A university robotics group enters shelf-picking contests and uses the same robots for its own experiments between them. It needs a mobile base with a picking arm that drives up to a cubby shelf, takes out one plush toy and puts it down to one side. Students will open, rewire and repair it, so every unit must be reachable with hand tools.

The robot works indoors on level floors with small joints. It drives for about a quarter of its running time. It must carry equipment that the group already owns: a depth camera (249 mm wide, 970 g, 1/4-20 thread) with a view into the shelf, a 130 x 115 x 40 mm computer on a 75 mm screw square, and a 10-inch monitor that faces the operator.

People stand close by. Emergency stops follow ISO 13850, one must work from outside the arm's sweep, and one failed contact must not defeat them.

The maker is a small sheet-metal and machining shop. Dies and moulds cannot be paid off at this number, and long sheet edges have to be finished by hand.

| Need | Target or limit |
|---|---|
| Robots a year | 5 |
| Parts cost | 15,000 dollars each |
| Load | 1.3 kg at full reach, briefly; 1.6 kg held at mid reach |
| Reach, shoulder to grasp | at least 800 mm |
| Toys | 500 to 1,000 mm above the floor, 200 mm inside a 300 x 300 mm opening |
| Driving speed | at least 0.7 m/s |
| Floor steps | 2 mm |
| Size without the arm | 600 wide, 750 long, 1,200 mm high |
| Mass | 40 kg |
| Running time | 2 h, with a mean 100 W besides driving |
| Battery change | 10 minutes |
| Push on any cover | 50 N, no lasting change |
| Arm after a stop | sinks at 20 degrees a second at most |

# The design

**What the shelf asks of the robot**

1. **The shoulder sets the torque.** At full reach the toy alone asks 1.3 x 9.81 x 0.906 = 11.6 N m. With the arm's own weight I estimate 28.3 N m. This case sizes the shoulder, its mounting and the wheelbase.

2. **A jointed arm, not a lift.** A lift with a level arm would need about 500 mm of stroke. Its guide would stand over 1,000 mm high, between camera and shelf. Six joints let the hand enter level or aslant, and the arm folds for travel.

**Standing still while the arm leans out**

3. **Four castors carry the robot, and two wheels drive it.** The base is 405 mm across, with 125 mm wheels on a 358 mm track. With fixed drive wheels, a 2 mm hollow would take them off the floor. So each hangs on a swing axle that can drop 8.6 mm, and two springs press it down. When the arm reaches sideways, the robot leans on a drive wheel, whose axle then bears solidly on its spring posts.

4. **The castors stand far apart fore and aft.** Driving forward, they touch 186 mm ahead of the axle and 156 mm behind. With the load at full forward reach I estimate the centre of mass 106 mm ahead, inside that span.

5. **The gear motors give 3 N m each.** That is 3 / 0.0625 = 48 N a wheel. At 720 degrees a second the speed is 2 x 3.14 x 0.125 = 0.785 m/s.

**A deck that holds the arm and hides the wiring**

6. **The deck is wider than the base.** A 20 mm profile frame carries it, so units can be moved. The arm stands 160 mm ahead of the axle. Over the axle it would lose that much reach past the deck, and take the computer's place.

7. **An 8 mm aluminium plate ties the arm to both rails.** For a sideways reach, half the moment goes to each rail: 14,150 / (58 x 8² / 6) = 23 MPa beside the central hole.

8. **Aluminium for the top plate and the deck saves mass.** The 3 mm top plate weighs 1.0 kg; in steel it would weigh 3.0 kg.

9. **The camera stands on a mast behind the arm,** about 1,008 mm up and tipped 15 degrees down.

**Joints that repeat**

10. **Two actuator sizes, three of each.** Each has a frameless motor, a strain wave reducer, a crossed roller bearing and a torque gauge. Large ones throughout would add 188 g of motor, gear and bearing at each wrist joint. That is 0.564 x 9.81 x 0.68 = 3.8 N m more at the shoulder.

| Joint | Asked, estimated | Rated / peak |
|---|---|---|
| J2, shoulder | 28.3 N m | 28 / 42 N m |
| J3, elbow | 11.5 N m | 23 / 36 N m |
| J4, first wrist | 4.2 N m | 5 / 7 N m |

11. **J2 has a 160:1 reducer.** At 70 % efficiency the 136:1 set of J1 and J3 gives 0.25 x 136 x 0.7 = 23.8 N m, too little. With 160:1 it gives 28 N m.

12. **The cost aim decides how joints and links are made.** We buy reducer sets and motors and turn the housings ourselves, instead of buying complete joints. Moulded carbon links would need moulds for five robots. Nylon is some forty times less stiff than aluminium, so the long links are milled from 6061 plate. Each is a body that holds both seats, with a bonded lid; the bond does not set the alignment. The two short wrists carry 5 N m and are printed in nylon.

**A hand for soft things**

13. **Three fingers, one motor each.** A lead screw turns a crank, and a link carries the push on to the fingertip. The finger closes as one until it touches, then curls. At 140 N on the nut the tip presses with 140 x 5.5 / 30 = 26 N. With an assumed friction of 0.5, the two sides hold 26 N against the 15.7 N of the 1.6 kg load. The open hand spans about 180 mm.

**Two supplies and one stop**

14. **Wheels and arm have separate batteries.** The wheel motors can draw 24 A together, so they have their own 12 V 14 Ah supply. Arm, computer, camera and monitor use 24 V 10 Ah.

15. **Every stop opens two contactors in series.** One button is on the left skirt, one on a post behind the monitor, and a radio stop is in the operator's hand. All lie in both channels of a safety relay. The joints have no brakes, which saves mass and length; resistors across the supply slow the sinking arm.

16. **Cables run inside the arm.** Flat cables run from joint to joint, and slip rings carry power and data through each. Only the palm sensors' two leads run outside, in straps with slack for each joint. They limit J1 to half a turn either way, and J4 to J6 together to one turn.

**How the shop makes it**

- Floor plate, walls, motor and sonar brackets: mild steel, laser-cut, then bent or rolled where needed. Most holes are cut in the flat.
- Deck panels, skirts, trays: 5052 aluminium, laser-cut, and bent where needed. Long edges are brushed by hand.
- Posts, rails, mast: sawn bar or profile, drilled or tapped.
- Actuator pieces: turned, most then drilled or milled.
- Shoulder, upper arm, forearm: milled, together with their stop teeth, seats bored.
- Wrists, palm, finger segments, cover rings, camera clamp: printed nylon, with no mould.
- Bought: motors, reducers, bearings, seals, slip rings, encoders, castors, batteries, warning signs, safety units and the 12 V converter. The circuit boards of base, joints and hand are our own.

**Assembly and service**

1. Fit swing axles, wheels, castors and posts to the floor plate.
2. Fit the loaded top plate, plug the drive board, then close the two wall halves.
3. Add frame, computer tray, mast and arm plate.
4. Bolt down the pedestal, lower the deck cover over it and the mast, and hang the converter on the right skirt.
5. Build the arm outward, plugging each cable before its joint closes. Stick on its four warning signs.
6. Fit camera and monitor, and tie their leads.
7. Slide in the drive batteries and close the door.

To change the drive batteries, undo two door screws, one plug and two tray screws. A hatch opens over computer, fuses and contactors.

**Check against the brief**

- Five a year: met; no piece needs a die or mould of its own.
- Cost: not costed; a priced parts list has to be set against the 15,000 dollars before release. Repeated actuators, milled links and sheet parts serve it.
- 1.3 kg at full reach: met only as brief duty. J2 is asked for 28.3 N m, just over its rating of 28 and within its peak.
- 1.6 kg at mid reach: to be tested, since J4 has almost no margin. By estimate J2 needs 18 of its 28 N m; J4, with the wrist bent fully sideways, needs 4.2 + 0.3 x 9.81 x 0.25 = 4.9 of its 5 N m.
- Reach: met, 410 + 207.3 + 288.4 = 906 mm against 800.
- Toy positions: met for distance. At 1,000 mm up, the straight arm reaches 614 mm past the deck, and the toy lies 200 mm inside. Entry with the hand level is to be tested.
- Speed: met with the arm drawn in, 0.785 m/s against 0.7.
- 2 mm steps: to be tested. With the load drawn in, the front castors ask an estimated 75 N, against 96 N of rated drive. The springs press each drive wheel down with 70 N, so the tyres need a friction of 75 / 140 = 0.54.
- Size: met, about 530 x 660 x 1,085 mm with buttons and leads, within 600 x 750 x 1,200.
- Mass: met by estimate, at 31 to 34 of 40 kg. To be weighed.
- Running time: enough for the wheels, which use 9 A x 0.5 h = 4.5 of 14 Ah, but not shown for the arm's pack. 6 cells x 3.7 V x 10 Ah = 222 Wh, and 222 / 100 = 2.2 h, without the converter's loss and the pack's ageing. The draw has to be measured at the pack, and a larger one fitted if 2 h are not reached.
- Battery change: to be timed against 10 minutes, together with the arm's pack, which two straps and a plug hold.
- Reach with hand tools: to be tested. USB hub, router and camera adapter are screwed from under the top plate, so a wall half has to come off first, then the drive board for the router and the battery tray for the camera adapter.
- Camera's view into the shelf: to be tested, since the raised arm can stand in it.
- Camera, computer and monitor: met; the 288 mm shelf holds the camera by its 1/4-20 thread, the tray has the 75 mm screw square, and the monitor faces backward, 32 degrees to the right.
- 50 N on covers: to be tested.
- Stops: two channels and two contactors cover one failed contact, and the radio stop works from outside the arm's sweep; to be tested to ISO 13850.
- Sinking arm: to be tested; estimate 16 degrees a second.

Weak spots: hard braking with the arm stretched forward can tip the robot, so it travels with the arm drawn in. Unless the arm reports itself drawn in, the drive board holds the wheels to 0.3 m/s. Even if an emergency stop halted the robot dead, that speed could lift its centre of mass by only 0.3² / (2 x 9.81) = 4.6 mm. To tip, it has to rise 7.9 mm, with that centre 186 - 106 = 80 mm behind the front castors' contact and by estimate 400 mm up. That is with the arm ahead. Stretched to the rear, the arm shifts the centre by 2 x 28.3 / (34 x 9.81) = 0.170 m, to 170 - 106 = 64 mm behind the axle. In reverse the rear castors touch 134 - 22 = 112 mm behind it, and a rise of 2.9 mm would tip the robot. So the drive board also bars reversing, unless the arm reports itself drawn in or not turned to the rear. Neither rule is in the model yet; both have to be programmed, and a test has to confirm both before release.

The controller holds nothing once a stop has cut the supply, so J2 and J3 have mechanical end stops: a tooth on each link's mouth, under the cover ring. The teeth meet when two links have folded to 50 degrees. Seen from the side, the wrist then stands 102 mm off the upper arm, a hand's width; at 19 degrees, as far as the bare links fold, it would be 7 mm. Backward, a longer tooth on the shoulder ends J2 with the upper arm 30 degrees past upright. The elbow then stands 27 mm clear of the camera, which it would strike some 4 degrees further on. No tooth guards the deck: with the elbow bent, a sinking arm can lay its wrist on the front skirt before J2's teeth meet. With J1 turned round, or with the elbow bent backward, only the controller keeps the arm off the mast and the camera. Both gaps are still to be closed, and the model has nothing for them: they call for a padded rest on the front skirt, an end stop on J1 and a longer tooth at the elbow. Peak torque and full load together press J2's teeth with (42 + 28.3) / 0.04025 = 1,747 N, or 245 MPa on 2.1 x 3.4 mm, and 6061-T6 yields at some 275 MPa. A blow at full speed is to be tested.

Nearer the joints no end stop can leave such room, so four warning signs mark the links there, on either side of J2 and J3. The wrist's own joints can still bend the hand back on to the upper arm. Signs keep no fingers out, so both dangers stay open: the controller needs limits on the wrist's poses, and a cut-off that the torque gauges trip at a low squeezing force.

The joints' motor drivers run hot at rated torque, so their temperature has to be measured.

design.py (build123d, millimetres) builds the pieces and their assembly, and ends with product, the parts list, where each made piece names the folder of its shop programs. Its other words: bodies: what moves as one, the first standing still; joins: how the copies of a body hold; joints: a tree, each at 0 in the pose drawn; stops: copies that meet at the end of a range; loops: pins that close a linkage; couples: gears, screws, belts and cables; rolls: how it runs on the floor; springs: their two ends; cables: drawn only; order: each copy with the way it comes from, and how far; show: about six seconds of the product at work; along: threaded on before the wire is fixed; yearly: how many are made in a year; spec: the ratings, loads, sizes and flows of such a product; drives: what moves each axis; tools: tool points with their payload. Part 1 of 6:

FILE: design.py
"""Shelf-picking mobile manipulator: round two-wheel base, skirted deck, camera mast, six-axis arm, three-finger hand.

x is the robot's right, y its way forward, z up; the origin lies on the floor under the middle of the wheel axle.
"""
import math
from functools import cache
from types import SimpleNamespace

from build123d import *


# ---------------------------------------------------------------- standard sizes
PITCH = {2: 0.4, 2.5: 0.45, 3: 0.5, 4: 0.7, 5: 0.8, 6: 1.0, 8: 1.25}  # ISO 261, coarse
CLEAR = {2: 2.4, 2.5: 2.9, 3: 3.4, 4: 4.5, 5: 5.5, 6: 6.6, 8: 9.0}  # ISO 273, medium
CAP_HEAD = {2: 3.8, 2.5: 4.5, 3: 5.5, 4: 7, 5: 8.5, 6: 10}  # ISO 4762
KEY_AF = {2: 1.5, 2.5: 2, 3: 2.5, 4: 3, 5: 4, 6: 5}
NUT = {4: (7, 3.2), 8: (13, 6.8)}  # ISO 4032: across flats, height
LOCK_NUT_H = {4: 5, 8: 9.2}  # ISO 10511
CLINCH_HOLE, CLINCH_BODY = 5.4, (7.9, 2)  # self-clinching nut M4
WASHER, WIDE_WASHER = (5.3, 10, 1), (5.5, 18, 2)  # ISO 7089 and ISO 7094, M5
THIN_NUT_H = 2  # ISO 4035 M4
SINK_D, SINK_H = 6.72, 1.86  # ISO 10642 M3 head
K_FACTOR = 0.38  # every bend has an inside radius of one thickness
EDGE_BREAK = 0.3  # brushed onto the open edges of sheet that is too long for the tumbler
LEAD = 0.4  # lead-in chamfer of seats and spigots
BOND = 0.02  # play of a bonded seat, on diameter

# ---------------------------------------------------------------- base
BASE_D, WALL_T, PLATE_T, FLOOR_T = 405, 1.5, 3, 4
FLOOR_Z, LID_Z = 21, 185  # undersides of the floor plate and the top plate
FLOOR_TOP, LID_TOP = FLOOR_Z + FLOOR_T, LID_Z + PLATE_T
WALL_R = BASE_D / 2 - WALL_T  # inside
SEAT_R = WALL_R - 0.1  # outer faces of posts and lugs
SEAM_GAP = 0.1  # degrees
ARCH_W, ARCH_TOP, ARCH_CORNER = 132, 126, 6
POST, LUG_DEEP, LUG_H, HANGER_H = 12, 16, 28, 55
DOOR_POST_ANGLES, POST_SCREW_Z = (60, 120), (47, 110)
POST_ANGLES = (22, 158, -22, -158, *DOOR_POST_ANGLES)
LUG_ANGLES = (30, 150, *range(-30, -151, -30))
LUG_SCREWS = ((31, 3, 6), (45, 4, 8))  # height, thread, length
LUG_FOOT = 11.5  # floor screw, from the lug's outer face
HANGER_ANGLES, HANGER_SCREW_Z = (3, 177), 137
PILLAR_AT = [(sx * 146, sy * 74) for sx in (1, -1) for sy in (1, -1)]
SONAR_ANGLES = (-90, 45, 135)
DOOR_ANGLE, DOOR_ARC, DOOR_Z, DOOR_SONAR_Z = 90, 66, (76, 181), 126  # the battery door laps over the front wall
DOORWAY_ARC, DOORWAY_TOP, DOOR_NOTCH_ARC, DOOR_NOTCH_TOP = 54, 174, 6, 87  # the front castors stand out under the door, which is notched for their nuts
SWITCH_ANGLE, SOCKET_ANGLE = -64, -116
PANEL_Z, PANEL_PITCH, PANEL_T, PANEL_W = 112, 76, 2, 14  # brackets behind the wall
PANEL_R, PANEL_SPAN, PANEL_FOOT, GUARD_DEEP = WALL_R - 0.12, 58, 16, 42
SONAR_EYE, SONAR_PITCH, SONAR_BODY, SONAR_SINK = 16, 26, (20, 46, 12), 0.13
START_Z, START_D, ROCKER_Z, ROCKER_CUT = 130, 16, 105, (19.2, 13)
CHARGE_Z, FUSE_Z, SOCKET_D = 125, 99, 12
LID_HOLE_AT, LID_HOLE_D = (60, -120), 30
WHEEL_D, TYRE_W, TRACK, HUB_D = 125, 32, 358, 94
AXLE_Z = WHEEL_D / 2
NOTCH_X, NOTCH_W = 159, 116
HUB_BOSS, HUB_WEB, HUB_RIM, HUB_RECESS = 24, 10, 4, 18
HUB_WINDOWS, HUB_WINDOW_D, HUB_WINDOW_R, HUB_WINDOW_START, HUB_DISH = 5, 8, 28, 20, (20, 3)  # each lies in a shallow dish
TREAD_GROOVES, TREAD_GROOVE = 48, (2.5, 12, 1.5)  # in each shoulder, staggered: width, length, depth
GEARMOTOR_D, GEARMOTOR_L, GEARMOTOR_X, GEARMOTOR_PCD, GEARMOTOR_PILOT = 42, 118, 153, 35, 25
SHAFT_D, SHAFT_COLLAR, SHAFT_L, KEY, KEY_L, KEY_AT = 10, 6, 32, 3, 14, 15  # DIN 6885 key
# Running gear: four rigid castors carry the robot level, whichever way the arm points. Each drive wheel hangs on a swing axle whose springs
# press it down with 70 N wherever the floor falls away, and which bears on its posts when the robot leans on it
CASTOR = SimpleNamespace(d=50, w=18, h=70, trail=22, head=36, pin=12, axle=6, stem=15, room=97)
CASTOR_X, CASTOR_PAIRS = 49, {"front": (208, 0), "rear": (-134, 180)}  # y of the swivels, and the turn of their ledge
LEDGE_T, LEDGE_W, LEDGE_FOOT, LEDGE_REACH, LEDGE_TIP = 4, 136, 38, 50, 17  # from its heel to the upright, on to the swivels, and beyond them
LEDGE_HOLES, LEDGE_RAIL_Y = [(x, 18) for x in (-60, -40, 40, 60)], 14  # from the heel; from the upright
MOTOR_BRACKET_W, MOTOR_HEEL, MOTOR_FOOT_Z = 88, (58, 22), 32  # the heel swings between the pivot blocks
SWING_X, SWING_BAR, SWING_BAR_SCREWS = 26, (12, 60), (-10, 10)
SWING_BLOCK, SWING_PIN, SWING_PIN_PLAY, SWING_END_PLAY = (76, 12, 25), (6, 24), 0.05, 0.2
SPRING_POST_X, SPRING_POST_Y, SPRING_POST_HOLE = 132, 33, 10.5
SPRING_POST = SimpleNamespace(neck=8, stem=14, head=20, head_t=3)
WHEEL_SPRING = SimpleNamespace(d=18, wire=1.4, coils=6, free=68, fitted=36)  # 44 N as it stands, 36 N with the wheel 8 mm down
FLOOR_WINDOWS = [((0, 83), (210, 50)), ((81, 0), (62, 72)), ((-81, 0), (62, 72))]
# Two 12 V 7 Ah blocks lie on their sides on a tray that slides out through the door
BATTERY = (151, 65, 94)
BATTERY_RAIL, BATTERY_RAIL_X, BATTERY_RAIL_Y, BATTERY_RAIL_LEAD = (12, 15), 22, (-178, 186), 3
BATTERY_TRAY_W, BATTERY_TRAY_TAIL, BATTERY_TRAY_TAPER, BATTERY_TRAY_LIP = 146, 100, (43, 70), (72, 14)  # its tail passes the switch guards
KEEPER_Y, KEEPER_SLEEVE = -169, (5.3, 8, 3.2)  # the tail's two slots slide under washers
BATTERY_SOCKET, BATTERY_SOCKET_AT, BATTERY_PLUG, BATTERY_PLUG_IN = (12, 34, 18), (-62, 145), (8, 16, 22), 6  # XT60
BATTERY_FUSE_AT, CHARGE_FUSE_AT = (-66, 42), (-122, -112)
BATTERY_TAB, BATTERY_BOOT, LINE_FUSE = (8, 4.8, 5), (12, 7, 7), (10, 32)
BUFFER, BUFFER_GRIP = (4.3, 12, 8), 0.7  # rubber posts that keep the batteries from sliding out of their straps
STRAP_T, STRAP_W, STRAP_FOOT, STRAP_HOLE_X = 2, 30, 22, 63.5
STRAP_PAD, STRAP_GAP = (50, 25, 6), 4  # foam inside each strap takes up the blocks' scatter, and is squeezed to this gap
DRIVE_BOARD, DRIVE_BOARD_AT, DRIVE_BOARD_PITCH = (100, 122), (110, 0), (84, 110)  # it hangs under the top plate, beside the tray's way
DRIVE_SOCKETS = {"supply": (0, -55), "right motor": (43, -18), "left motor": (-43, -18), "right encoder": (43, 8), "left encoder": (-43, 8),
                 "button": (24, -56), "usb": (43, 36), "sonar 1": (-24, -56), "sonar 2": (25, 56), "sonar 3": (-25, 56), "sonar 4": (0, 56)}
BOARD_T = 1.6
# The drive board's standoffs
HEXAGON_STANDOFF_M = 3  # thread, major diameter
HEXAGON_STANDOFF_L = 50  # length
HEXAGON_STANDOFF_AF = 5.5  # width across flats
HEXAGON_STANDOFF_DEPTH = 8  # thread depth from each end; half of L where it runs right through

# ---------------------------------------------------------------- deck
DECK_X, DECK_REAR, DECK_FRONT = 230, -280, 370
SKIRT_Z, KNEE_Z, DECK_Z = 285, 330, 412
PANEL_UNDER = DECK_Z - PLATE_T
SIDE_INSET, REAR_INSET, FRONT_INSET = 48, 42, 88
SKIRT_T, SKIRT_FLANGE, SKIRT_SCREW, CORNER_GAP = 2, 21, 14, 0.9
VENT_D, SIDE_VENTS, SIDE_PITCH, END_VENTS, END_PITCH = 38, 9, 57, 7, 55
SLOT_SIZE, SLOT_Y, SLOT_Z = (125, 20), (-163, -10), 304
SIDE_SCREW_Y, END_SCREW_X = (-120, 33, 186), (-105, 105)
PROFILE, PROFILE_SLOT, PROFILE_LIP, PROFILE_ROOM, PROFILE_CORE = 20, 6.2, 1.6, 11, 8  # 20 x 20 profile, slot 6
RAIL_X, RAIL_Z, RAIL_Y = 150, 320, (-240, 262)
RAIL_TOP = RAIL_Z + PROFILE
RISER_Y, DECK_POST_Y = (-95, 95), (-150, 250)
CROSS_L, CROSS_T = 2 * RAIL_X + PROFILE, 8  # plates that lie across the rails
ADAPTER_W, ADAPTER_SCREW_Y, POLE_FOOT_W = 110, (-40, 40), 36
TRAY_W, TRAY_SCREW_Y = 164, (-68, 68)
COMPUTER, COMPUTER_AT, COMPUTER_HOLES, COMPUTER_INPUT_X = (130, 115, 40), (-70, -22), 75, 45  # VESA 75
RELAY, RELAY_AT, FUSES, FUSES_AT = (36, 85, 60), [(54, 30), (92, 30)], (40, 56, 26), (112, -52)  # two contactors in series
SAFETY_RELAY, SAFETY_RELAY_AT, RECEIVER, RECEIVER_AT, AERIAL = (114, 99, 22.5), (-70, 72), (60, 45, 24), (58, -54), (8, 26)  # they hang under the tray
RESISTOR, RESISTOR_AT = (16, 28, 10), [(122, 54), (135, 6)]
HATCH, HATCH_Y, HATCH_GAP = (284, 180), -5, 0.4  # flush lid over the computer, the fuses and the relays
HATCH_LEDGE_W, HATCH_SCREW_IN, HATCH_SCREW_Y = 28, 7, (-70, 70)
PEDESTAL_HOLE = 116  # the arm is unbolted and lifted out through it as one unit
PACK, PACK_AT = (98, 150, 71), (-89, -97)
PACK_PLUG, PACK_PLUG_AT = (16, 24, 9), (BASE_D / 2 + 1, -48, 174)  # its charging plug hangs over the rim
PACK_STRAP, PACK_STRAP_Y, PACK_SLOT = (25, 1.5), (-23, 47), (4, 27)
# Units that crowd the top plate: x, y and turn
PACK_SOCKET_AT, USB_HUB_AT, CAMERA_ADAPTER_AT, ROUTER_AT = (2, -174, 90), (*polar(172, -65), 25), (-2, -56, 0), (118, 0, 0)
USB_HUB, USB_HUB_PORTS, USB_SOCKET, LAMP_D = (84, 30, 28), (-28, -8, 10, 28), (13, 6, 8), 4
CAMERA_ADAPTER, ROUTER, ROUTER_AERIAL, ROUTER_SOCKET = (50, 120, 44), (132, 96, 36), (9, 62), (14, 11, 12)
PACK_FUSE, PACK_FUSE_FOOT, PACK_FUSE_AT, PACK_FUSE_RISE = (11, 60), (8, 6.5, 22), (136, 201), 15  # in the pack's plus lead; x and z of its start
# The converter hangs outside the right skirt's band, the terminal strip under it: length, height, depth; y and z
CONVERTER, CONVERTER_AT, CONVERTER_HOLES, CONVERTER_CAP = (100, 42, 21), (24, 277), (80, 25), 2
CONVERTER_FINS, FIN_GROOVE, FIN_PITCH, DISPLAY, DISPLAY_AT, CONVERTER_INLET = 6, (56, 3, 3), 5.5, (26, 14, 1.5), (-31, 9), (8, 16, 11)
STRIP, STRIP_AT, STRIP_PITCH, UNIT_HOLES, BRACKET_BAR = (72, 17, 15), (50, 236), 12, 48, 12
SUPPLY_PLUG, SUPPLY_PLUG_COLLAR, SUPPLY_PLUG_RIBS = (18, 88), (14, 16), 4  # diameter and length
SKIRT_TIE_Y, SKIRT_TIE_X, SKIRT_TIE_SLOT, SKIRT_TIE_EYE, SKIRT_TIE_TAIL = (-191, -56), (-6, 144), (6, 3), 4.2, 11
STOP_Y, STOP_Z, STOP_D = -200, 306, 16  # on the left skirt's band, at the corner furthest from the arm
STOP_POST_AT, STOP_POST_L, STOP_BOX, STOP_BOX_WALL, STOP_BOX_SOCKET = (94, -129), 120, (36, 48), 3, 8  # a second one, struck from above, 607 mm up, back to back with the monitor
STOP_LEAD_Y, STOP_LEAD_HOLE, STOP_LEAD_BUSH = -20, 10, (7, 13, 1.5)  # its leads' bush in the top panel: bore, flange and its height
GLAND_AT, GLAND_D, GLAND_PITCH, GLAND_THREAD, GLAND_AF, GLAND_H, GLAND_NUT = (-75, 112), 20, 1.5, 9, 25, 27, (26, 6)  # where the outer harness leaves the deck
MONITOR, MONITOR_AT, MONITOR_TURN, MONITOR_LIFT, MONITOR_LEAN = (260, 165, 26), (135, -195), 32, 50, 4

# ---------------------------------------------------------------- mast
POLE_Y, POLE_TOP = -220, 1085
CLAMP, CLAMP_Z, CLAMP_H, CLAMP_SCREW_Z = 34, 916, 52, 944
SHELF, SHELF_Y, SHELF_Z, SHELF_T = (288, 86), -157, 957, 2
SHELF_SCREWS = [(x, -188) for x in (-20, 20)]
SHELF_ARM, CAMERA_FOOT, TRIPOD_Y = (60, 36, 8), (96, 58), -146
CAMERA, CAMERA_Y, CAMERA_Z, CAMERA_TIP = (249, 66, 42), -146, 1008, 15
FOAM, FOAM_X, FOAM_Y = (70, 50), 86, -160
TIE_Z, FERRITE, FERRITE_AT = (503, 756), (5, 16, 30), (-34, -228, 900)
SHELF_TIE, SHELF_TIE_X, SHELF_TIE_GRIP, SHELF_TIE_TAIL, SHELF_TIE_LEAN = (3.6, 1.2), 39, 8, 58, 17

# ---------------------------------------------------------------- arm
ARM_Y, ARM_Z = 160, RAIL_TOP + CROSS_T  # J1's axis and the mounting face
PEDESTAL_H, SHOULDER_H, UPPER_ARM, FOREARM, FOREARM_SIDE = 156.75, 118.75, 410, 207.3, 11.4
WRIST_LEG, WRIST_BEND, WRIST_R, GRASP = 42.8, 60, 34, 160  # neighbouring wrist axes meet WRIST_LEG from each ring
POSE = (7, 6, -100, 49, -41, 38)
SHELL_WALL, FLANK_WALL, WRIST_WALL, SEAT_LEAD, NECK_ROOT = 1.6, 2.4, 3, 0.5, 0.5
RING_ROOM = 1.7  # between a cover ring and the shank beside it, for a 3 mm cutter
HORN_RELIEF = (50.2, 16, 62)  # takes off the shank's thin horns beside a ring: radius and width of the cut, and the angle where it ends
HEAD_ROOM = 1.5  # under a seat, for the heads of the torque flange's screws
TOOTH_ARC = 50  # of the end stops of J2 and J3, and so the least angle between two links
BACK_STOP = 210  # J2's other end, from the shoulder's shank round by the front: the elbow stops short of the camera
SIGN = (30, 20, 0.2)  # warning sign on the dome over a joint
SHELL_PLAY, PRINT_PLAY = 0.04, 0.2  # of an actuator in a bored seat, and in a printed one
SHELL_SCREWS, BARREL_SCREWS = 6, 4  # beside a barrel the shank hides two of the six places
FOOT_D, FOOT_T, FOOT_PCD, FOOT_BORE, FOOT_H = 110, 8, 97, 52, 14
CONTROLLER_D, CONTROLLER_PCD, CONTROLLER_LIFT, ARM_SOCKET_Z, ARM_SOCKET_D = 70, 61, 5, 48, 16
PEDESTAL_TAPER = (40, 92)  # below J1's ring

# Link sections: along the link, half width, near side, far side, widest line, fullness of the far and the near half (0.55 is an ellipse).
ROUND, WIDEST = 0.5523, 17
UPPER_ARM_ROWS = [(0, 43, 6, 34.5, WIDEST, 0.92, 0.9), (45, 39, 7, 34.5, WIDEST, 0.9, 0.85), (125, 29, 7, 33, WIDEST, 0.74, 0.68), (205, 26, 7, 32, WIDEST, 0.68, 0.64),
                  (285, 29, 7, 33, WIDEST, 0.74, 0.68), (365, 39, 7, 34.5, WIDEST, 0.9, 0.85), (UPPER_ARM, 43, 6, 34.5, WIDEST, 0.92, 0.9)]
SHOULDER_ROWS = [(0, 43, 6, 44, WIDEST, 0.65, 0.9), (26, 40, 7, 44, WIDEST, 0.66, 0.8), (48, 35, 8, 43, WIDEST, 0.65, 0.62), (66, 36, -7, 42.5, WIDEST, 0.58, 0.58),
                 (80, 41, -30, 42.5, 5, ROUND, ROUND), (93, 43, -41.5, 43, 0.5, ROUND, ROUND), (SHOULDER_H - 12.3, 43, -43, 43, 0, ROUND, ROUND)]
FOREARM_ROWS = [(0, 43, 6, 43.5, WIDEST, 0.65, 0.9), (35, 38, 7, 40, WIDEST, 0.66, 0.8), (75, 26, 8, 35, WIDEST, 0.65, 0.62), (110, 23, 6, 34, WIDEST, 0.62, 0.58),
                (140, 25, -2, 36, WIDEST, ROUND, ROUND), (170, 30, -17, 41, 12, ROUND, ROUND),
                (FOREARM - 10.3, 32.5, FOREARM_SIDE - 32.5, FOREARM_SIDE + 32.5, FOREARM_SIDE, ROUND, ROUND)]
# Each of these links is a body, which holds both seats, and a lid over its far side, bonded on a lip
SEAM_Z, LID_LEAF, LIP_T, LIP_H, LIP_SHORT, GLUE_LINE, POCKET_LAND = WIDEST + 1, 1.6, 1.2, 3, 18, 0.1, 0.5
# lid: where it ends. pocket: the centres of its two round ends, in the body's shank. steps: floor, width, height and middle of each pocket under the end seat
UPPER_ARM_LINK = SimpleNamespace(rows=UPPER_ARM_ROWS, sections=15, barrels=2, lid=None, pocket=(78, UPPER_ARM - 78), steps=[])
SHOULDER_LINK = SimpleNamespace(rows=SHOULDER_ROWS, sections=13, barrels=1, lid=66, pocket=None,
                                steps=[(86, 72, 70, 1), (79, 66, 60, 6), (72, 60, 48, 11), (64, 52, 32, 17)])
FOREARM_LINK = SimpleNamespace(rows=FOREARM_ROWS, sections=25, barrels=1, lid=112, pocket=(71, 87),
                               steps=[(173, 57, 55.5, 11.5), (167, 55, 52, 12.5), (156, 49, 43, 14.5), (146, 46, 36, 16), (132, 42, 28, 18), (110, 40, 22, 19.5)])
# Three hook-and-loop straps grip the outer harness's two leads, so that each span has its own slack; a strap slips at about 30 N.
HARNESS_D, GLAND_WAYS, CUFF_T, CUFF_EYE_W = 5, (-3, 3), 2, 7
CUFF_X, CUFF_W, CUFF_EYE_AT = 112, 20, (114, -52, 12)  # on the forearm
SHOULDER_CUFF_X, SHOULDER_CUFF_W, SHOULDER_EYE_AT = 96, 20, (96, -52, 0)
WRIST_EYE_AT = (39.5, 0, 22)  # on the palm

# Actuators: z = 0 is the plane between their halves
LARGE = SimpleNamespace(
    name="Large", d=75, neck=82.8, ring_d=86, ring_w=24, mouth=2, screw_z=7, rim_z=14, seat_z=24,  # shell seat and cover ring
    ratio=136, gear_d=60, gear_w=6.5, gear_pcd=54, gear_screw=(3, 12), cup_d=43, cup_l=21.4,  # strain wave set, size 17
    boss_d=27, boss_t=3.5, boss_bore=11, boss_pcd=19, boss_screw=(4, 12), hub_d=19,  # six M4 of grade 12.9 hold 55 N m by friction
    bearing=(50, 66, 8), bearing_z=-10, step_d=61, nut_d=56, nut_h=3.5,  # crossed roller bearing
    flange_z=-20, face_z=-26, flange_pcd=70.5, flange_screws=12, trough_z=-22.8,
    web_d=10, web_r=23, web_w=5, web_t=1.6, window_w=8, shield_bore=32,  # torque sensor: 38 MPa of shear and 1.4 mV/V at 28 N m
    stator_d=50, air_d=35, air_gap=0.6, winding=4, rotor_bore=26, slots=18, can_pilot=62, can_pcd=68.5)
SMALL = SimpleNamespace(
    name="Small", d=58, neck=63, ring_d=66, ring_w=20, mouth=1.6, screw_z=6, rim_z=12, seat_z=20,
    ratio=110, gear_d=40, gear_w=5, gear_pcd=35, gear_screw=(2.5, 10), cup_d=28, cup_l=17.2,  # size 11
    boss_d=17.5, boss_t=2.4, boss_bore=7, boss_pcd=12.5, boss_screw=(2, 10), hub_d=15,
    bearing=(35, 46, 5), bearing_z=-9, step_d=42, nut_d=40, nut_h=3,
    flange_z=-15.5, face_z=-21, flange_pcd=52, flange_screws=6, trough_z=-18.3,
    web_d=8, web_r=16.8, web_w=3.4, web_t=0.8, window_w=5, shield_bore=27,  # 27 MPa and 1 mV/V at 5 N m
    stator_d=40, air_d=25.5, air_gap=0.4, winding=3.6, rotor_bore=17, slots=12, can_pilot=44, can_pcd=51)
J2_RATIO = 160  # the shoulder's reducer is slower than the other two large ones
HALF_GAP, COLLAR, GEAR_Z, GEAR_SCREWS, CAN_SCREWS = 0.3, 1.5, 2.5, 6, 3
NUT_PITCH, NUT_NOTCHES, NOTCH_D, SEAL_W, RIM_T, WEBS, SHIELD_T, GAUGE = 0.75, 4, 3, 3, 3, 4, 0.5, 3
STACK_Z, STACK_L, CAN_WALL, CAN_IN, CAN_RECESS, CAN_TOP, CAN_RECESS_D = 14.5, 8, 2.5, 27.5, 29.5, 31, 29
ROTOR_Z, ROTOR_L, SPINDLE_D, SPINDLE_BORE, STUB_PRESS = 12.5, 12, 10, 7, 0.03
PILOT_PLAY = 0.01  # of the motor can and the ring gear in the housing: the wave generator runs within 0.03 of the gear's axis
ROTOR_BEARING, ROTOR_BEARING_Z = (10, 15, 4), (22, 15.5)  # 6700
TUBE_D, TUBE_BORE, TUBE_Z, CUP_CLAMP_T, CUP_PILOT, TUBE_SOCKET, CABLE_WAY = 6, 3.5, -11, 2, 2.5, 6, 4.4
TUBE_PLAY, TUBE_SEAT_D = 0.03, 5  # the centre tube is turned this much under size: 0.05 of play in its bush once that is pressed in
ENCODER_D, ENCODER_HUB, ENCODER_GAP = 14, 6, 0.5
TUBE_BUSH = (6.04, 8, 3)  # carries the centre tube's top in the motor can
CABLE_BUSH = (3, 4.5)  # 0.1 tight in the cup clamp, and captive between the centre tube and the torque board
BEARING_SPACER = ROTOR_BEARING_Z[0] - ROTOR_BEARING_Z[1] - ROTOR_BEARING[2]
SPACER_H, DRIVER_D, DRIVER_PCD, DRIVER_HOLE, TORQUE_D, TORQUE_PCD, TORQUE_T = 1.5, 48, 37, 7, 36, 24, 1
DRIVER_Z = CAN_TOP + SPACER_H
THERMAL_PAD, THERMAL_PAD_Y = (12, 6, 2), 17.5  # leads the bridge chip's heat from the driver board into the motor can, and is squeezed to the spacers' height
SLIP_D, SLIP_T, SLIP_HUB, BRUSHES, BRUSHES_Y = 32, 1.6, 9, (5, 11, 3), -10.5  # flat slip ring: a disc with six tracks over a brush block
LEAD_HOLE, LEAD_SLEEVE_BORE, LEAD_Z, LEAD_ANGLE, BOARD_ANGLE, CAN_ANGLE = 4.2, 3.2, 25, 135, 60, 30
FLAT_SOCKET = {"controller": 26, "driver": 16, "torque": 9, "hand": 20}  # x of each board's socket for the 20-way flat cable
MOTOR_SOCKETS = {"phases": (-9.4, 15), "halls": (-16, 7.6)}
SLIP_SOCKETS, GAUGE_SOCKETS = [(0, 6), (0, -6)], [(7, -11.4), (-7, 11.4)]
ARM_SUPPLY_AT, ARM_USB_AT, FINGER_SOCKETS = (-14, -14), (14, -14), [(12.5, 0), (-19, 10.5), (-19, -10.5)]
SEAL_LIP, SEAL_GRIP = 0.3, 0.1  # the free seal's lip stands inside its land, and its rim outside its seat
CLAMP_GAP = 0.2  # under the torque flange's rim, so that its spigot clamps the narrowest bearing too
RING_SPLIT = 1  # degrees

# Hand: z runs out from J6's ring. Finger sizes are in the finger's own plane, x outward from its pivot.
PALM_CUFF = [(32.5, 10.3), (34, 26), (36.5, 40)]  # radius, z: the round part, under the band
PALM_ROWS = [(40, 38, 0), (54, 40.5, 0.25), (68, 43.5, 0.6), (82, 45.5, 0.9), (96, 47, 1)]  # z, mean radius, share of the lobes
PALM_LOBES = (-8, -2, 4.5, 5.5, 3, 0, -3, -5.5, -6.5, -5, -1.5, 2, 3)  # every 15 degrees from between the two fingers to the thumb: a lobe under each finger, flutes between
CARRIER_ROWS = [(96, 0), (104, 0.5), (112, 3.5), (118, 8.5), (122, 15)]  # z, and how far the domed face has drawn in
PALM_WALL, PALM_RIM, PALM_Z, PALM_TOP, PALM_SPIGOT, FLUTE_ANGLES = 2.5, 4.5, PALM_ROWS[-1][0], CARRIER_ROWS[-1][0], 10, (0, 120, -120)
PALM_GROOVE, PALM_GROOVE_Z, PALM_PAD, PALM_PAD_X = (1.6, 0.6), (48, 54, 60), (26, 48), -3  # width and depth
FINGER_Z, FINGER_AT = 115, [(-32, 0, 180), (25, 21, 0), (25, -21, 0)]  # x, y, turn; the thumb closes between the upper and the lower finger
FINGER_OPEN, FINGER_RANGE, TIP_BEND, TIP_CURL = 22, (-12, 60), 25, 60
PHALANX, FINGER_W, KNUCKLE_W, FINGER_IN, TIP_IN, KNUCKLE_R, CHEEK_R, FINGER_WALL = 44, 20, 18, -10, -8, 7, 10.5, 1.8
# Finger sections: along the segment, its back, its width, the radius of the back's corners
BASE_ROWS = [(-9, 21.5, FINGER_W, 8.5), (PHALANX + 8, 10.5, KNUCKLE_W, 5)]
TIP_ROWS = [(-7, 10.5, KNUCKLE_W, 5), (5, 11.5, KNUCKLE_W, 7), (17, 9.5, 17.5, 7.5), (29, 6, 16.5, 7), (40, 2.5, 15, 6), (46, 0, 12.5, 5), (50, -4, 6, 2)]
FORK_W, FORK_GAP, CRANK_W, HUB_R, EYE_R, PLAY = 12, 2.6, 8.6, 4.3, 3.5, 0.3
# The tip's lever is 0.4 of the crank, so that the drive presses both segments on the work
CRANK, CRANK_ANGLE, TIP_LEVER, TIP_LEVER_ANGLE = 13, -10, 5.5, -28
PUSHROD, PUSHROD_T, LINK_W, LINK_T, PIN_D, PIN_PLAY, PIN_PRESS = 23, 1.5, 6, 2, 3, 0.1, 0.02
PIN_SEAT = PIN_D - 0.05  # reamed: the nylon of crank and fingertip grips each pin, and every other eye runs on it
DRIVE_TILT, DRIVE_OFFSET, LEAD_SCREW = 32, 10, (4, 0.7, 32)  # the lead screw points along the crank pin's way
NUT_D, JOURNAL_D, THRUST_BEARING, CARRIER_WALL = 9, 2.94, (4, 9, 4), 3
FINGER_MOTOR, FINGER_MOTOR_PILOT, FINGER_MOTOR_PCD = (17, 40), (6, 1.5), 13
FINGER_SPRING = SimpleNamespace(d=4, wire=0.5, coils=24, free=34)  # it only straightens the finger
SPRING_Z, PIP_D, PIP_R, PIP_ANGLE = 17, 3.6, 7.5, 150  # its seat in the first segment, and the ball on the tip that it bears on
PAD = (12, 22, 2)
PALM_SENSOR, PALM_SENSOR_ANGLES = (14, 12, 8), (-120, 120)  # what the outer harness ends in
HAND_BOARD_D, HAND_BOARD_Z, HAND_BOARD_PCD, HAND_LUG = 56, 28, 49, (10.5, 7, 5.5)

ON = (Align.CENTER, Align.CENTER, Align.MIN)
UNDER = (Align.CENTER, Align.CENTER, Align.MAX)


# ================================================================ modelling aids
def polar(radius, angle):
    return radius * math.cos(math.radians(angle)), radius * math.sin(math.radians(angle))


def circle_of(pcd, count, start=0):
    return [polar(pcd / 2, start + 360 * k / count) for k in range(count)]


def radial(radius, angle, z):
    """A place on a round wall: its z points outward, its y up."""
    return Location(Plane((*polar(radius, angle), z), x_dir=(*polar(1, angle + 90), 0), z_dir=(*polar(1, angle), 0)))


def facing(z, way, spots):
    """Places on a level face; way is +1 where it looks up, -1 where it looks down."""
    return [Location((x, y, z), (0 if way > 0 else 180, 0, 0)) for x, y in spots]


def bore(places, d, depth):
    """Holes that go into the faces at these places."""
    with Locations(*places):
        Cylinder(d / 2, depth, align=UNDER, mode=Mode.SUBTRACT)


def thread_depth(d, engaged):
    """A blind thread runs two pitches past the screw's tip."""
    return round(engaged + 2 * PITCH[d], 1)


def tapped(places, d, engaged):
    """Blind threads, with the tap drill's run-out below them."""
    bore(places, d, thread_depth(d, engaged))
    bore(places, d - PITCH[d], thread_depth(d, engaged) + 2 * PITCH[d])


def broken(corners):
    """An outline's points; a corner with a third number is chamfered by so much."""
    points = []
    for k, (a, b, *cut) in enumerate(corners):
        for other in (corners[k - 1], corners[(k + 1) % len(corners)]) if cut else ():
            share = cut[0] / math.hypot(other[0] - a, other[1] - b)
            points.append((a + (other[0] - a) * share, b + (other[1] - b) * share))
        points += [] if cut else [(a, b)]
    return points


def outline(corners, plane=Plane.XZ):
    """A sketch of straight lines; on XZ it is the half section of a turned piece."""
    return plane * Face(Wire.make_polygon([(a, b, 0) for a, b in broken(corners)]))


def sleeve(inner, outer, low, high, lead=0.0):
    """Half section of a plain ring."""
    cut = (lead,) if lead else ()
    return [(inner / 2, low, *cut), (outer / 2, low, *cut), (outer / 2, high, *cut), (inner / 2, high, *cut)]


def setback(angle, t, outside=True):
    """From a bend's sharp corner to where its radius starts, on the outer or the inner face."""
    return (2 * t if outside else t) * math.tan(math.radians(abs(angle)) / 2)


def develop(legs, angles, t):
    """Where each flat leg begins and ends in the blank; legs are measured on the underside, from corner to corner."""
    spans, y = [], 0
    for k, leg in enumerate(legs):
        flat = leg - sum(setback(a, t, a > 0) for a in angles[max(k - 1, 0):k + 1])
        spans.append((y, y + flat))
        y += flat + (math.radians(abs(angles[k])) * (1 + K_FACTOR) * t if k < len(angles) else 0)
    return spans


def sheet(blank, t, spans, angles):
    return SimpleNamespace(blank=blank, t=t, spans=spans, angles=angles)


def folded(s, brush=False):
    """The legs and bends of a sheet piece. Its first leg stays on XY; bend lines run along x, and positive angles fold up."""
    solids, at = [], Location()
    for k, (start, end) in enumerate(s.spans):
        leg = s.blank.faces()[0] & Face.make_rect(4000, end - start, Plane((0, (start + end) / 2, 0)))
        legs = [Solid.extrude(face, (0, 0, s.t)) for face in leg.faces()]
        solids += [at * (brushed(leg, s.t, sum(s.spans, ())[1:-1]) if brush else leg) for leg in legs]
        if k < len(s.angles):
            angle, follows = s.angles[k], s.spans[k + 1][0]
            axis = Axis((0, end, 2 * s.t if angle > 0 else -s.t), (1 if angle > 0 else -1, 0, 0))
            root = s.blank.faces()[0] & Edge.make_line((-2000, (end + follows) / 2, 0), (2000, (end + follows) / 2, 0))
            for edge in root.edges():
                solids.append(at * Solid.revolve(Face.extrude(Pos(0, (end - follows) / 2) * edge, (0, 0, s.t)), abs(angle), axis))
            at = at * Pos(axis.position) * Rot(angle, 0, 0) * Pos(-axis.position) * Pos(0, end - follows)
    return solids


def brushed(piece, t, bends=()):
    """A sheet piece with its cut edges broken on both faces, but for those of its screw holes; bends are the y at which it runs on."""
    normals = {}
    for face in piece.faces():
        for wire in face.wires():
            for edge in wire.edges() if wire.length > 30 or wire.is_same(face.outer_wire()) else ():
                normals.setdefault(edge, []).append(face.normal_at(edge @ 0.5))
    cut = [edge for edge, sides in normals.items() if len(sides) == 2 and sides[0].get_angle(sides[1]) > 60 and abs(edge.length - t) > 0.01]
    return piece.solid().chamfer(EDGE_BREAK, None, [edge for edge in cut if all(abs((edge @ 0.5).Y - y) > 0.01 for y in bends)])


def link_quarters(row):
    """The four curves of a link's section, from its far side round to its far side."""
    x, w, near, far, mid, *full = row
    def quarter(side, z, k):
        return [(x, 0, z), (x, side * w * k, z), (x, side * w, mid + (z - mid) * k), (x, side * w, mid)]
    poles = [quarter(1, far, full[0]), quarter(1, near, full[1])[::-1], quarter(-1, near, full[1]), quarter(-1, far, full[0])[::-1]]
    return [Edge.make_bezier(*p) for p in poles]


def row_at(rows, x):
    """The section at x, on curves that pass through the rows, never overshoot them and end level."""
    rates = [[(v - u) / (b[0] - a[0]) for u, v in zip(a, b)] for a, b in zip(rows, rows[1:])]
    level = [1] + [0] * 6
    slopes = [level, *([2 * p * q / (p + q) if p * q > 0 else 0 for p, q in zip(a, b)] for a, b in zip(rates, rates[1:])), level]
    k = max(min(sum(r[0] <= x for r in rows) - 1, len(rows) - 2), 0)
    h = rows[k + 1][0] - rows[k][0]
    t = (x - rows[k][0]) / h
    return [(1 + 2 * t) * (1 - t) ** 2 * a + t * (1 - t) ** 2 * h * p + t * t * (3 - 2 * t) * b + t * t * (t - 1) * h * q
            for a, b, p, q in zip(rows[k], rows[k + 1], slopes[k], slopes[k + 1])]


def inset_row(rows, x, wall):
    """The section at x, one wall further in, square to the skin."""
    row, before, after = (row_at(rows, min(max(v, rows[0][0]), rows[-1][0])) for v in (x, x - 2, x + 2))
    w, near, far = (wall * math.hypot(1, (after[i] - before[i]) / (after[0] - before[0])) for i in (1, 2, 3))
    return [x, row[1] - w, row[2] + near, row[3] - far, *row[4:]]


def lofted(sections):
    return Solid.make_loft([Wire(link_quarters(row)) for row in sections])


def barrelled(sections, barrels):
    """One loft along x, closed by half a barrel at its start, or at both ends."""
    solids = [lofted(sections)]
    for row, way in ((sections[0], 1), (sections[-1], -1))[:barrels]:
        half = Face(Wire([*link_quarters(row)[:2], Edge.make_line((row[0], 0, row[2]), (row[0], 0, row[3]))]))
        solids.append(Solid.revolve(half, 180, Axis((row[0], 0, 0), (0, 0, way))))
    return solids[0].fuse(*solids[1:])


# ================================================================ fasteners
def screw(head, d, length, key_af, top):
    """A screw from its head's half section; the shank points to -z."""
    with BuildPart() as piece:
        revolve(outline([(0, -length), (d / 2, -length, 0.12 * d), *head, (0, top)]), Axis.Z)
        with BuildSketch(Plane.XY.offset(top)):
            RegularPolygon(key_af / 2, 6, major_radius=False)
        extrude(amount=-0.4 * d, mode=Mode.SUBTRACT)
    return piece.part


@cache
def make_cap_screw(d, length):  # ISO 4762
    return screw([(d / 2, 0), (CAP_HEAD[d] / 2, 0), (CAP_HEAD[d] / 2, d, 0.1 * d)], d, length, KEY_AF[d], d)


@cache
def make_button_screw(d, length):  # ISO 7380
    return screw([(d / 2, 0), (0.95 * d, 0), (0.95 * d, 0.08 * d), (0.86 * d, 0.22 * d), (0.66 * d, 0.42 * d), (0.39 * d, 0.55 * d)], d, length, 0.62 * d, 0.55 * d)


@cache
def make_countersunk_screw(d, length):  # ISO 10642
    return screw([(d / 2, -SINK_H), (SINK_D / 2, 0)], d, length, 2, 0)


@cache
def make_tapping_screw(d, length):
    return screw([(d / 2, 0), (0.95 * d, 0), (0.95 * d, 0.48 * d), (0.62 * d, 0.83 * d)], d, length, 0.6 * d, 0.83 * d)


def make_tripod_screw():  # 1/4-20 UNC
    return screw([(3.175, 0), (6, 0), (6, 3.5, 1)], 6.35, 8, 4, 3.5)


def hexagon(af, hole, height):
    with BuildPart() as piece:
        with BuildSketch():
            RegularPolygon(af / 2, 6, major_radius=False)
            Circle(hole / 2, mode=Mode.SUBTRACT)
        extrude(amount=height)
    return piece.part


@cache
def make_nut(d):  # ISO 4032
    return hexagon(NUT[d][0], d, NUT[d][1])


@cache
def make_lock_nut(d):  # ISO 10511
    af, height = NUT[d]
    with BuildPart() as nut:
        add(make_nut(d))
        revolve(outline([(d / 2, height), (0.47 * af, height), (0.4 * af, LOCK_NUT_H[d]), (d / 2, LOCK_NUT_H[d])]), Axis.Z)
    return nut.part


def make_thin_nut():  # ISO 4035 M4
    return hexagon(NUT[4][0], 4, THIN_NUT_H)


def make_clinch_nut():
    d, height = CLINCH_BODY
    with BuildPart() as nut:
        revolve(outline([(2, -0.9), (CLINCH_HOLE / 2, -0.9), (CLINCH_HOLE / 2, 0), (d / 2, 0), (d / 2, height), (2, height)]), Axis.Z)
    return nut.part


def make_plug_screw():  # ISO 4026 M3 x 4
    return screw([(1.5, 0)], 3, 4, 1.5, 0)


@cache
def make_sleeve(inner, outer, height):
    """Washers, spacers and other plain bought rings."""
    with BuildPart() as ring:
        revolve(outline(sleeve(inner, outer, 0, height)), Axis.Z)
    return ring.part


@cache
def make_hammer_nut():  # M5, for a 6 mm slot that runs along x
    with BuildPart() as nut:
        extrude(outline([(-5, 0), (-5, -3.1, 1), (5, -3.1, 1), (5, 0)], Plane.YZ), 2.9, both=True)
        Box(5.8, 5.8, 1.3, align=ON)
        Hole(2.5)
    return nut.part


@cache
def make_pin(d, length):  # ISO 8734: hardened, ground and plain from end to end
    with BuildPart() as pin:
        revolve(outline([(0, 0), (d / 2, 0, d / 10), (d / 2, length, d / 10), (0, length)]), Axis.Z)
    return pin.part


# ================================================================ base
POST_AT = [polar(SEAT_R - POST / 2, angle) for angle in POST_ANGLES]
HANGER_AT = [polar(SEAT_R - POST / 2, angle) for angle in HANGER_ANGLES]
LUG_AT = [polar(SEAT_R - LUG_FOOT, angle) for angle in LUG_ANGLES]
RISER_AT = [(side * RAIL_X, y) for side in (1, -1) for y in RISER_Y]
PACK_SLOTS = [(PACK_AT[0] + way * (PACK[0] + PACK_SLOT[0]) / 2, PACK_AT[1] + y) for way in (1, -1) for y in PACK_STRAP_Y]
POST_L = LID_Z - FLOOR_TOP
MOTOR_FOOT_TOP = MOTOR_FOOT_Z + PLATE_T
SWING_Z, SWING_BLOCK_Y = MOTOR_FOOT_TOP + SWING_BAR[0] / 2, SWING_BAR[1] / 2 + SWING_END_PLAY + SWING_BLOCK[1] / 2
SWING_DROP = math.degrees(math.asin((MOTOR_FOOT_Z - FLOOR_TOP) / (GEARMOTOR_X - PLATE_T - SWING_X)))  # then the bracket's bend lies on the floor plate
SWING_BLOCK_HOLES = [(sx * SWING_X, sy * SWING_BLOCK_Y) for sx in (1, -1) for sy in (1, -1)]
SPRING_POST_AT = [(sx * SPRING_POST_X, sy * SPRING_POST_Y) for sx in (1, -1) for sy in (1, -1)]
LEDGE_SWIVEL_Y = LEDGE_FOOT + LEDGE_REACH
LEDGES = {end: Pos(0, y) * Rot(0, 0, turn) * Pos(0, -LEDGE_SWIVEL_Y, FLOOR_TOP) for end, (y, turn) in CASTOR_PAIRS.items()}
FLOOR_THREADS = [tuple((at * Pos(*spot)).position)[:2] for at in LEDGES.values() for spot in LEDGE_HOLES]
RAIL_FEET_Y = [(at * Pos(0, LEDGE_FOOT + LEDGE_RAIL_Y)).position.Y for at in LEDGES.values()]
BATTERY_RAIL_Z = CASTOR.h + LEDGE_T
BATTERY_TRAY_Z = BATTERY_RAIL_Z + BATTERY_RAIL[1]
BATTERY_Z, LIP_SCREW_Z = BATTERY_TRAY_Z + PLATE_T, BATTERY_RAIL_Z + 6
BATTERY_Y = (BATTERY[0] + BUFFER[1]) / 2 - BUFFER_GRIP
BUFFER_AT = [(0, 2 * k * BATTERY_Y) for k in (-1, 0, 1)]
STRAP_FEET = [(sx * STRAP_HOLE_X, sy * BATTERY_Y) for sx in (1, -1) for sy in (1, -1)]
DRIVE_BOARD_HOLES = [(sx * DRIVE_BOARD_PITCH[0] / 2, sy * DRIVE_BOARD_PITCH[1] / 2) for sx in (1, -1) for sy in (1, -1)]
SMALL_UNIT_SCREWS = [(0, way * 9) for way in (1, -1)]


def shifted(spots, by):
    return [(x + by[0], y + by[1]) for x, y in spots]


LONG_UNIT_SCREWS = [(0, way * UNIT_HOLES / 2) for way in (1, -1)]
WIDE_UNIT_SCREWS = [(y, x) for x, y in LONG_UNIT_SCREWS]
PACK_SOCKET_PLACE, USB_HUB_PLACE, CAMERA_ADAPTER_PLACE, ROUTER_PLACE = (Location((x, y, LID_TOP), turn) for x, y, turn in (PACK_SOCKET_AT, USB_HUB_AT, CAMERA_ADAPTER_AT, ROUTER_AT))
LID_UNITS = {"Pack socket": (PACK_SOCKET_PLACE, SMALL_UNIT_SCREWS), "USB hub": (USB_HUB_PLACE, WIDE_UNIT_SCREWS),
             "Camera adapter": (CAMERA_ADAPTER_PLACE, LONG_UNIT_SCREWS), "Router": (ROUTER_PLACE, WIDE_UNIT_SCREWS)}
LID_UNIT_HOLES = [tuple((at * Pos(*spot)).position)[:2] for at, spots in LID_UNITS.values() for spot in spots]
STANDOFF_AT, BATTERY_SOCKET_HOLES = shifted(DRIVE_BOARD_HOLES, DRIVE_BOARD_AT), shifted(SMALL_UNIT_SCREWS, BATTERY_SOCKET_AT)


def holes(d, spots):
    """Round holes in the sketch that is being drawn."""
    with Locations(*spots):
        Circle(d / 2, mode=Mode.SUBTRACT)


def plate(blank, t):
    with BuildPart() as piece:
        extrude(blank, t)
    return piece.part


def floor_blank():
    with BuildSketch() as blank:
        Circle(WALL_R - 0.4)
        with Locations(*[(side * (NOTCH_X + 40), 0) for side in (1, -1)]):
            RectangleRounded(80, NOTCH_W, 5, mode=Mode.SUBTRACT)
        with Locations(*[(0, y) for y, _ in CASTOR_PAIRS.values()]):
            SlotCenterToCenter(2 * CASTOR_X, CASTOR.room, mode=Mode.SUBTRACT)
        for at, size in FLOOR_WINDOWS:
            with Locations(at):
                RectangleRounded(*size, 12, mode=Mode.SUBTRACT)
        holes(CLEAR[4], POST_AT + PILLAR_AT + LUG_AT + SWING_BLOCK_HOLES)
        holes(CLEAR[5], SPRING_POST_AT)
    return blank.sketch


def make_floor_plate():
    with BuildPart() as floor:
        extrude(floor_blank(), FLOOR_T)
        bore(facing(FLOOR_T, 1, FLOOR_THREADS), 4, FLOOR_T)
    return brushed(floor.part, FLOOR_T)


def top_plate_blank():
    with BuildSketch() as blank:
        Circle(BASE_D / 2)
        holes(CLEAR[4], POST_AT + PILLAR_AT + HANGER_AT)
        with Locations(*PACK_SLOTS):
            RectangleRounded(*PACK_SLOT, 1, mode=Mode.SUBTRACT)
        holes(CLEAR[5], RISER_AT)
        holes(CLEAR[3], STANDOFF_AT + LID_UNIT_HOLES)
        holes(LID_HOLE_D, [LID_HOLE_AT])
    return blank.sketch


def make_top_plate():
    return brushed(plate(top_plate_blank(), PLATE_T), PLATE_T)


def make_grommet():
    r = LID_HOLE_D / 2
    with BuildPart() as grommet:
        revolve(outline([(r - 2, -1.5, 0.5), (r + 2.5, -1.5), (r + 2.5, 0), (r, 0), (r, PLATE_T), (r + 2.5, PLATE_T), (r + 2.5, PLATE_T + 1.5), (r - 2, PLATE_T + 1.5, 0.5)]), Axis.Z)
    return grommet.part


def panel_screws(angle, z=PANEL_Z):
    return [(angle, z + way * PANEL_PITCH / 2) for way in (1, -1)]


def sonar_eyes(angle, z=PANEL_Z):
    return [(angle, z + way * SONAR_PITCH / 2, SONAR_EYE + 0.5) for way in (1, -1)]


def wall_holes(side):
    """Angle, height and diameter of the round holes in the front (+1) or rear (-1) half."""
    found = [(angle, z, CLEAR[4]) for angle in POST_ANGLES for z in POST_SCREW_Z]
    found += [(angle, z, CLEAR[d]) for angle in LUG_ANGLES for z, d, _ in LUG_SCREWS]
    found += [(angle, HANGER_SCREW_Z, CLEAR[4]) for angle in HANGER_ANGLES]
    found += [(*spot, CLEAR[4]) for angle in (*SONAR_ANGLES, SWITCH_ANGLE, SOCKET_ANGLE) for spot in panel_screws(angle)]
    found += [eye for angle in SONAR_ANGLES for eye in sonar_eyes(angle)]
    found += [(SWITCH_ANGLE, START_Z, START_D + 0.2), (SOCKET_ANGLE, CHARGE_Z, SOCKET_D + 0.2), (SOCKET_ANGLE, FUSE_Z, SOCKET_D + 0.2)]
    return [hole for hole in found if hole[0] * side > 0]

ARCH_ANGLE = math.degrees(math.asin(ARCH_W / 2 / WALL_R))
DOOR_SCREWS = [(angle, POST_SCREW_Z[1]) for angle in DOOR_POST_ANGLES]  # they hold the wall to its posts too
DOOR_NOTCHES = [DOOR_ANGLE + way * math.degrees(math.asin(2 * CASTOR_X / BASE_D)) for way in (1, -1)]
DOOR_HOLES = [(*spot, CLEAR[4]) for spot in DOOR_SCREWS + panel_screws(DOOR_ANGLE, DOOR_SONAR_Z)] + sonar_eyes(DOOR_ANGLE, DOOR_SONAR_Z)


def arch_section(x):
    """The wheel arch on the plane at x; it is cut square to the wall."""
    with BuildSketch(Plane.YZ.offset(x)) as arch:
        RectangleRounded(2 * abs(x) * math.tan(math.radians(ARCH_ANGLE)), ARCH_TOP, ARCH_CORNER, align=(Align.CENTER, Align.MIN))
    return arch.sketch


def sector(inner, outer, low, high, middle, arc, mode=Mode.ADD):
    """A part of a ring about z, so many degrees wide."""
    revolve(outline(sleeve(2 * inner, 2 * outer, low, high), Plane.XZ.rotated((0, 0, middle - arc / 2))), Axis.Z, revolution_arc=arc, mode=mode)


def pierce(found):
    """Round holes in a wall, each by angle, height and diameter."""
    for d in sorted({hole[2] for hole in found}):
        bore([radial(BASE_D / 2 + 2, angle, z) for angle, z, size in found if size == d], d, 6)


def wall_half(side):
    with BuildPart() as wall:
        sector(WALL_R, BASE_D / 2, FLOOR_Z, LID_Z, 90 * side, 180 - 2 * SEAM_GAP)
        for way in (1, -1):
            loft([arch_section(way * (WALL_R - 15)), arch_section(way * (WALL_R + 5))], mode=Mode.SUBTRACT)
        pierce(wall_holes(side))
        if side > 0:
            sector(WALL_R - 5, WALL_R + 5, 0, DOORWAY_TOP, DOOR_ANGLE, DOORWAY_ARC, Mode.SUBTRACT)
        else:
            with Locations(radial(WALL_R, SWITCH_ANGLE, ROCKER_Z)):
                Box(*ROCKER_CUT, 8, mode=Mode.SUBTRACT)
    return wall.part


def make_front_wall():
    return brushed(wall_half(1), WALL_T)


def make_rear_wall():
    return brushed(wall_half(-1), WALL_T)


def make_battery_door():
    with BuildPart() as door:
        sector(BASE_D / 2, BASE_D / 2 + WALL_T, *DOOR_Z, DOOR_ANGLE, DOOR_ARC)
        pierce(DOOR_HOLES)
        for angle in DOOR_NOTCHES:
            sector(WALL_R - 5, WALL_R + 8, 0, DOOR_NOTCH_TOP, angle, DOOR_NOTCH_ARC, Mode.SUBTRACT)
    return brushed(door.part, WALL_T)


def side_places(heights):
    """Places on a bar's +x face, which lies against the wall."""
    return [Location((0, 0, z), (0, 90, 0)) for z in heights]


def make_wall_post():
    with BuildPart() as post:
        with Locations((-POST / 2, 0, 0)):
            Box(POST, POST, POST_L, align=ON)
        tapped(facing(0, -1, [(-POST / 2, 0)]) + facing(POST_L, 1, [(-POST / 2, 0)]), 4, 7)
        bore(side_places([z - FLOOR_TOP for z in POST_SCREW_Z]), 4, POST)
    return post.part


def make_pillar():
    with BuildPart() as pillar:
        Box(POST, POST, POST_L, align=ON)
        tapped(facing(0, -1, [(0, 0)]) + facing(POST_L, 1, [(0, 0)]), 4, 7)
    return pillar.part


def make_wall_lug():
    with BuildPart() as lug:
        with Locations((-LUG_DEEP / 2, 0, 0)):
            Box(LUG_DEEP, POST, LUG_H, align=ON)
        tapped(facing(0, -1, [(-LUG_FOOT, 0)]), 4, 7)
        for z, d, length in LUG_SCREWS:
            tapped(side_places([z - FLOOR_TOP]), d, length - WALL_T)
    return lug.part


def make_wall_hanger():
    with BuildPart() as hanger:
        with Locations((-POST / 2, 0, 0)):
            Box(POST, POST, HANGER_H, align=UNDER)
        tapped(facing(0, 1, [(-POST / 2, 0)]), 4, 7)
        bore(side_places([HANGER_SCREW_Z - LID_Z]), 4, POST)
    return hanger.part


def hat(width, span, height, foot, t, foot_holes=(), top_holes=()):
    """A top-hat strap, span by height inside; foot is measured from the inside of its leg.
    Holes are (across, along from the middle, diameter)."""
    angles = [90, -90, -90, 90]
    spans = develop([foot, height, span, height, foot], angles, t)
    length = spans[-1][1]
    with BuildSketch() as blank:
        with Locations((0, length / 2)):
            RectangleRounded(width, length, 2)
        for x, y, d in foot_holes:
            holes(d, [(x, length / 2 + math.copysign(length / 2 - (span / 2 + foot - abs(y)), y))])
        for x, y, d in top_holes:
            holes(d, [(x, length / 2 + y)])
    return sheet(blank.sketch, t, spans, angles)


def hat_middle(span, foot):
    """Sets a hat's middle on the origin."""
    return Pos(0, -span / 2 - foot)


def bent(s, brush=False):
    with BuildPart() as piece:
        add(folded(s, brush))
    return piece.part


def panel_sheet(deep):
    return hat(PANEL_W, PANEL_SPAN, deep, PANEL_FOOT + PANEL_T, PANEL_T)


PANEL_NUTS = [(0, PANEL_SPAN / 2 + PANEL_FOOT + PANEL_T + way * PANEL_PITCH / 2) for way in (1, -1)]


def panel_bracket(deep):
    with BuildPart() as bracket:
        add(folded(panel_sheet(deep)))
        bore(facing(0, -1, PANEL_NUTS), CLINCH_HOLE, PANEL_T)
    return bracket.part


SONAR_DEEP = SONAR_BODY[2] + SONAR_SINK


def make_sonar_bracket():
    return panel_bracket(SONAR_DEEP)


def make_switch_guard():
    return panel_bracket(GUARD_DEEP)


def ledge_sheet():
    angles = [90, -90]
    spans = develop([LEDGE_FOOT, CASTOR.h - FLOOR_TOP, LEDGE_REACH + LEDGE_TIP], angles, LEDGE_T)
    length = spans[-1][1]
    with BuildSketch() as blank:
        with Locations((0, length / 2)):
            RectangleRounded(LEDGE_W, length, 6)
        holes(CLEAR[4], LEDGE_HOLES + [(side * BATTERY_RAIL_X, length - LEDGE_TIP - LEDGE_REACH + LEDGE_RAIL_Y) for side in (1, -1)])
        holes(8.4, [(side * CASTOR_X, length - LEDGE_TIP) for side in (1, -1)])
    return sheet(blank.sketch, LEDGE_T, spans, angles)


def make_castor_ledge():
    return bent(ledge_sheet())


# The battery rail runs along x from its rear end
BATTERY_RAIL_L = BATTERY_RAIL_Y[1] - BATTERY_RAIL_Y[0]
BATTERY_RAIL_THREADS = [  # places, thread, engaged length
    (facing(0, -1, [(y - BATTERY_RAIL_Y[0], 0) for y in RAIL_FEET_Y]), 4, 8),
    (facing(BATTERY_RAIL[1], 1, [(KEEPER_Y - BATTERY_RAIL_Y[0], 0)]), 5, 7),
    ([Location((BATTERY_RAIL_L, 0, LIP_SCREW_Z - BATTERY_RAIL_Z), (0, 90, 0))], 4, 7)]


def make_battery_rail():
    w, h = BATTERY_RAIL
    with BuildPart() as rail:
        extrude(outline([(0, 0), (BATTERY_RAIL_L, 0), (BATTERY_RAIL_L, h, BATTERY_RAIL_LEAD), (0, h)]), w / 2, both=True)
        for row in BATTERY_RAIL_THREADS:
            tapped(*row)
    return rail.part


BATTERY_TRAY_NUTS = shifted(BUFFER_AT + STRAP_FEET, (0, -BATTERY_RAIL_Y[0]))


def battery_tray_sheet():
    """From its tail, which lies over the rails' rear ends, to the lip that is turned down over their front ends."""
    (lip_w, lip), (narrow, wide), slot = BATTERY_TRAY_LIP, BATTERY_TRAY_TAPER, KEEPER_SLEEVE[1] / 2 + 0.3
    spans = develop([BATTERY_RAIL_L, lip], [-90], PLATE_T)
    (_, root), (_, end), deep = *spans, KEEPER_Y - BATTERY_RAIL_Y[0] + slot + 1
    half = [(BATTERY_RAIL_X - slot, 0, 3), (BATTERY_RAIL_X - slot, deep), (BATTERY_RAIL_X + slot, deep), (BATTERY_RAIL_X + slot, 0, 3), (BATTERY_TRAY_TAIL / 2, 0, 5),
            (BATTERY_TRAY_TAIL / 2, narrow), (BATTERY_TRAY_W / 2, wide), (BATTERY_TRAY_W / 2, root - 4, 5), (lip_w / 2, root - 4), (lip_w / 2, end, 3)]
    shape = outline(half + [(-x, *rest) for x, *rest in half[::-1]], Plane.XY)
    with BuildSketch() as blank:
        add(shape)
        holes(CLEAR[3], shifted(BATTERY_SOCKET_HOLES, (0, -BATTERY_RAIL_Y[0])))
        holes(CLEAR[4], [(side * BATTERY_RAIL_X, end - lip + BATTERY_TRAY_Z - LIP_SCREW_Z) for side in (1, -1)])
    return sheet(blank.sketch, PLATE_T, spans, [-90])


def make_battery_tray():
    with BuildPart() as tray:
        add(folded(battery_tray_sheet()))
        bore(facing(0, -1, BATTERY_TRAY_NUTS), CLINCH_HOLE, PLATE_T)
    return tray.part


STRAP_SPAN, STRAP_H = BATTERY[2] + 2 * STRAP_GAP, BATTERY[1] + STRAP_GAP


def strap_sheet():
    return hat(STRAP_W, STRAP_SPAN, STRAP_H, STRAP_FOOT, STRAP_T, [(0, way * STRAP_HOLE_X, CLEAR[4]) for way in (1, -1)])


def make_battery_strap():
    return bent(strap_sheet())


GEARMOTOR_HOLES = circle_of(GEARMOTOR_PCD, 4, 45)
MOTOR_HEEL_X = SWING_X - SWING_BAR[0] / 2
